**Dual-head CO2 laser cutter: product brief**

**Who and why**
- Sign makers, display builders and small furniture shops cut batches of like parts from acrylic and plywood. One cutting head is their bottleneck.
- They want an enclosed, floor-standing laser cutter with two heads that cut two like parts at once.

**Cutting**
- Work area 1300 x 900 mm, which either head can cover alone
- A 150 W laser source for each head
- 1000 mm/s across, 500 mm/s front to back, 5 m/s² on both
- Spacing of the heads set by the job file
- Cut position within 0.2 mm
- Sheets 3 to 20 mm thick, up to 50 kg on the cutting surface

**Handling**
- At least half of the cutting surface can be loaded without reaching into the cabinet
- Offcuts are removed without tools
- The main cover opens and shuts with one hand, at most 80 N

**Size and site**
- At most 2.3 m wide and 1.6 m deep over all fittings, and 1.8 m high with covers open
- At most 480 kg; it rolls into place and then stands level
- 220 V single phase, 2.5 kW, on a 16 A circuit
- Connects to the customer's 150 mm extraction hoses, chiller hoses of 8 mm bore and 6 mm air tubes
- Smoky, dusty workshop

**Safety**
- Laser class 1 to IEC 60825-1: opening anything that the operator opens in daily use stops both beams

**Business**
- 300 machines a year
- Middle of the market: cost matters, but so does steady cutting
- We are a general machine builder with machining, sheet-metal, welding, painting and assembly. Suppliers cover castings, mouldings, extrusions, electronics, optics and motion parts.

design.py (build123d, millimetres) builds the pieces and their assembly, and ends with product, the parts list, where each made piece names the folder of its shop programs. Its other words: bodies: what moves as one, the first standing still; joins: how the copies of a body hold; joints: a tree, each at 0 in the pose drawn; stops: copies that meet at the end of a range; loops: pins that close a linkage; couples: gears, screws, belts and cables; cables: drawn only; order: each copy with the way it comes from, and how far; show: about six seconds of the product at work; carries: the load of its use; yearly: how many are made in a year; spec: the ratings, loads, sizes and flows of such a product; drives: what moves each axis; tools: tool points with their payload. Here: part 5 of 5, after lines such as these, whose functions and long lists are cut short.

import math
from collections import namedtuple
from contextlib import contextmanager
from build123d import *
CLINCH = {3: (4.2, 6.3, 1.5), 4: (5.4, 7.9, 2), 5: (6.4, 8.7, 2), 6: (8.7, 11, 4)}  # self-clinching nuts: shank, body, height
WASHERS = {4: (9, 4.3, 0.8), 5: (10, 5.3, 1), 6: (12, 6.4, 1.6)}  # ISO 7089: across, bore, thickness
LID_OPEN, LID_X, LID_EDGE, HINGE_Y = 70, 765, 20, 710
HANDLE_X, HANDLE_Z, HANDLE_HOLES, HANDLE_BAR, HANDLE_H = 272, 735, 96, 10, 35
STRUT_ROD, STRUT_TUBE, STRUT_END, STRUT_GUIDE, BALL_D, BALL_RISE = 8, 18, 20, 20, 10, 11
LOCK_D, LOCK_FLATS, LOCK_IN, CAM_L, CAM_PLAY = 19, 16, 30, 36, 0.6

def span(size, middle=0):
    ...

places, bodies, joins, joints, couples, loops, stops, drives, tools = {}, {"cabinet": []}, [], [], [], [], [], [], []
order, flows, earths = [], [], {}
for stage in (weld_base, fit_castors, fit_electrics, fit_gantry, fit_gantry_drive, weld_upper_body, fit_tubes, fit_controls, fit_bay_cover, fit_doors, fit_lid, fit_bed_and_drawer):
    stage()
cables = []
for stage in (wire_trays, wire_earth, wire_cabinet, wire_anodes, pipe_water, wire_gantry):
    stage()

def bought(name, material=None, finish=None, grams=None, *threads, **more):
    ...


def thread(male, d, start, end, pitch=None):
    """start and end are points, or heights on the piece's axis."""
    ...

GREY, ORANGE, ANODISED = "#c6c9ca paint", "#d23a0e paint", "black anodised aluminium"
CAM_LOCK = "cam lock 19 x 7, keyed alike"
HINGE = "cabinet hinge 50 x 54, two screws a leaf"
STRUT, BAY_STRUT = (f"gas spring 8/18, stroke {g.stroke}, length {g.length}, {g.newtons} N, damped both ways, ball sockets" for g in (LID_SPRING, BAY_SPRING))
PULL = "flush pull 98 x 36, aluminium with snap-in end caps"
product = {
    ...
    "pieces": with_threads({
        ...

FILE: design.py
        "Lock plug": bought(CAM_LOCK, "zinc", "chrome", 9, thread(False, 4, -9, -0.5)),
        "Lock nut": bought("panel nut M19 x 1", "zinc steel", "zinc steel", 3, thread(False, LOCK_D, 0, 3, 1)),
        "Lock cam": bought("cranked cam 36 for a cam lock", "zinc steel", "zinc steel", 11),
        "Lock washer": bought("large or penny washer ISO7093 M4, 12 x 1, zinc steel", "zinc steel", "zinc steel", 0.8),
        "Fixed leaf": bought(HINGE, "stainless steel 304", "stainless steel", 50),
        "Moving leaf": bought(HINGE, "stainless steel 304", "stainless steel", 45),
        "Ball stud": bought(STRUT, "zinc steel", "zinc steel", 11, thread(True, 8, -BALL_RISE, -BALL_RISE - 9)),
        "Strut rod": bought(STRUT, "steel C35", "chrome", 85),
        "Strut tube": bought(STRUT, "mild steel S235", "black paint", 120),
        "Bay ball stud": bought(BAY_STRUT, "zinc steel", "zinc steel", 11, thread(True, 8, -BALL_RISE, -BALL_RISE - 9)),
        "Bay strut rod": bought(BAY_STRUT, "steel C35", "chrome", 55),
        "Bay strut tube": bought(BAY_STRUT, "mild steel S235", "black paint", 75),
        "Flush pull": bought(PULL, "aluminium", "aluminium", 22),
        "Pull caps": bought(PULL, "PA6", "black plastic", 9),
        "Lid handle": bought("aluminium bow handle, 96 between its M4 threads, 35 high", "aluminium", ANODISED, 42,
                             *[thread(False, 4, (x, 0, 0), (x, 0, 12)) for x in span(HANDLE_HOLES)]),
        "Honeycomb": bought("honeycomb cutting panel 1468 x 968, galvanised steel", "galvanised steel", "zinc steel", 11000),
        **{f"Clinch nut M{d}": bought(f"CLINCH M{d}") for d in CLINCH},
        **{f"Washer M{d}": bought(f"ISO7089 M{d}") for d in WASHERS},
        **{name: bought(name.replace("Cap screw", "ISO4762").replace("Button screw", "ISO7380")) for name in places if " screw M" in name},
    }),
    "bodies": bodies, "joins": joins, "joints": joints, "stops": stops, "loops": loops, "couples": couples, "drives": drives, "tools": tools, "cables": cables, "order": order,
    "carries": [{"on": ["Honeycomb-1"], "newtons": 500}],
    "show": [
        {"move": {"gantry": -150, "left head": -485, "right head": -40}, "seconds": 1},
        {"move": {"left head": -5, "right head": 440}, "seconds": 1},
        {"move": {"gantry": 550}, "seconds": 1.6},
        {"move": {"left head": -485, "right head": -40}, "seconds": 1},
        {"move": {"gantry": -150}, "seconds": 1.6},
        {"move": {"gantry": 200, "left head": 400, "right head": 400}, "seconds": 1.2},
        {"move": {"gantry": 0, "left head": 0, "right head": 0}, "seconds": 1},
        {"move": {"lid": -LID_OPEN}, "seconds": 1},
    ],
    "spec": {"grams": 420000, "volts": 220, "watts": 2500, "flows": flows},
}
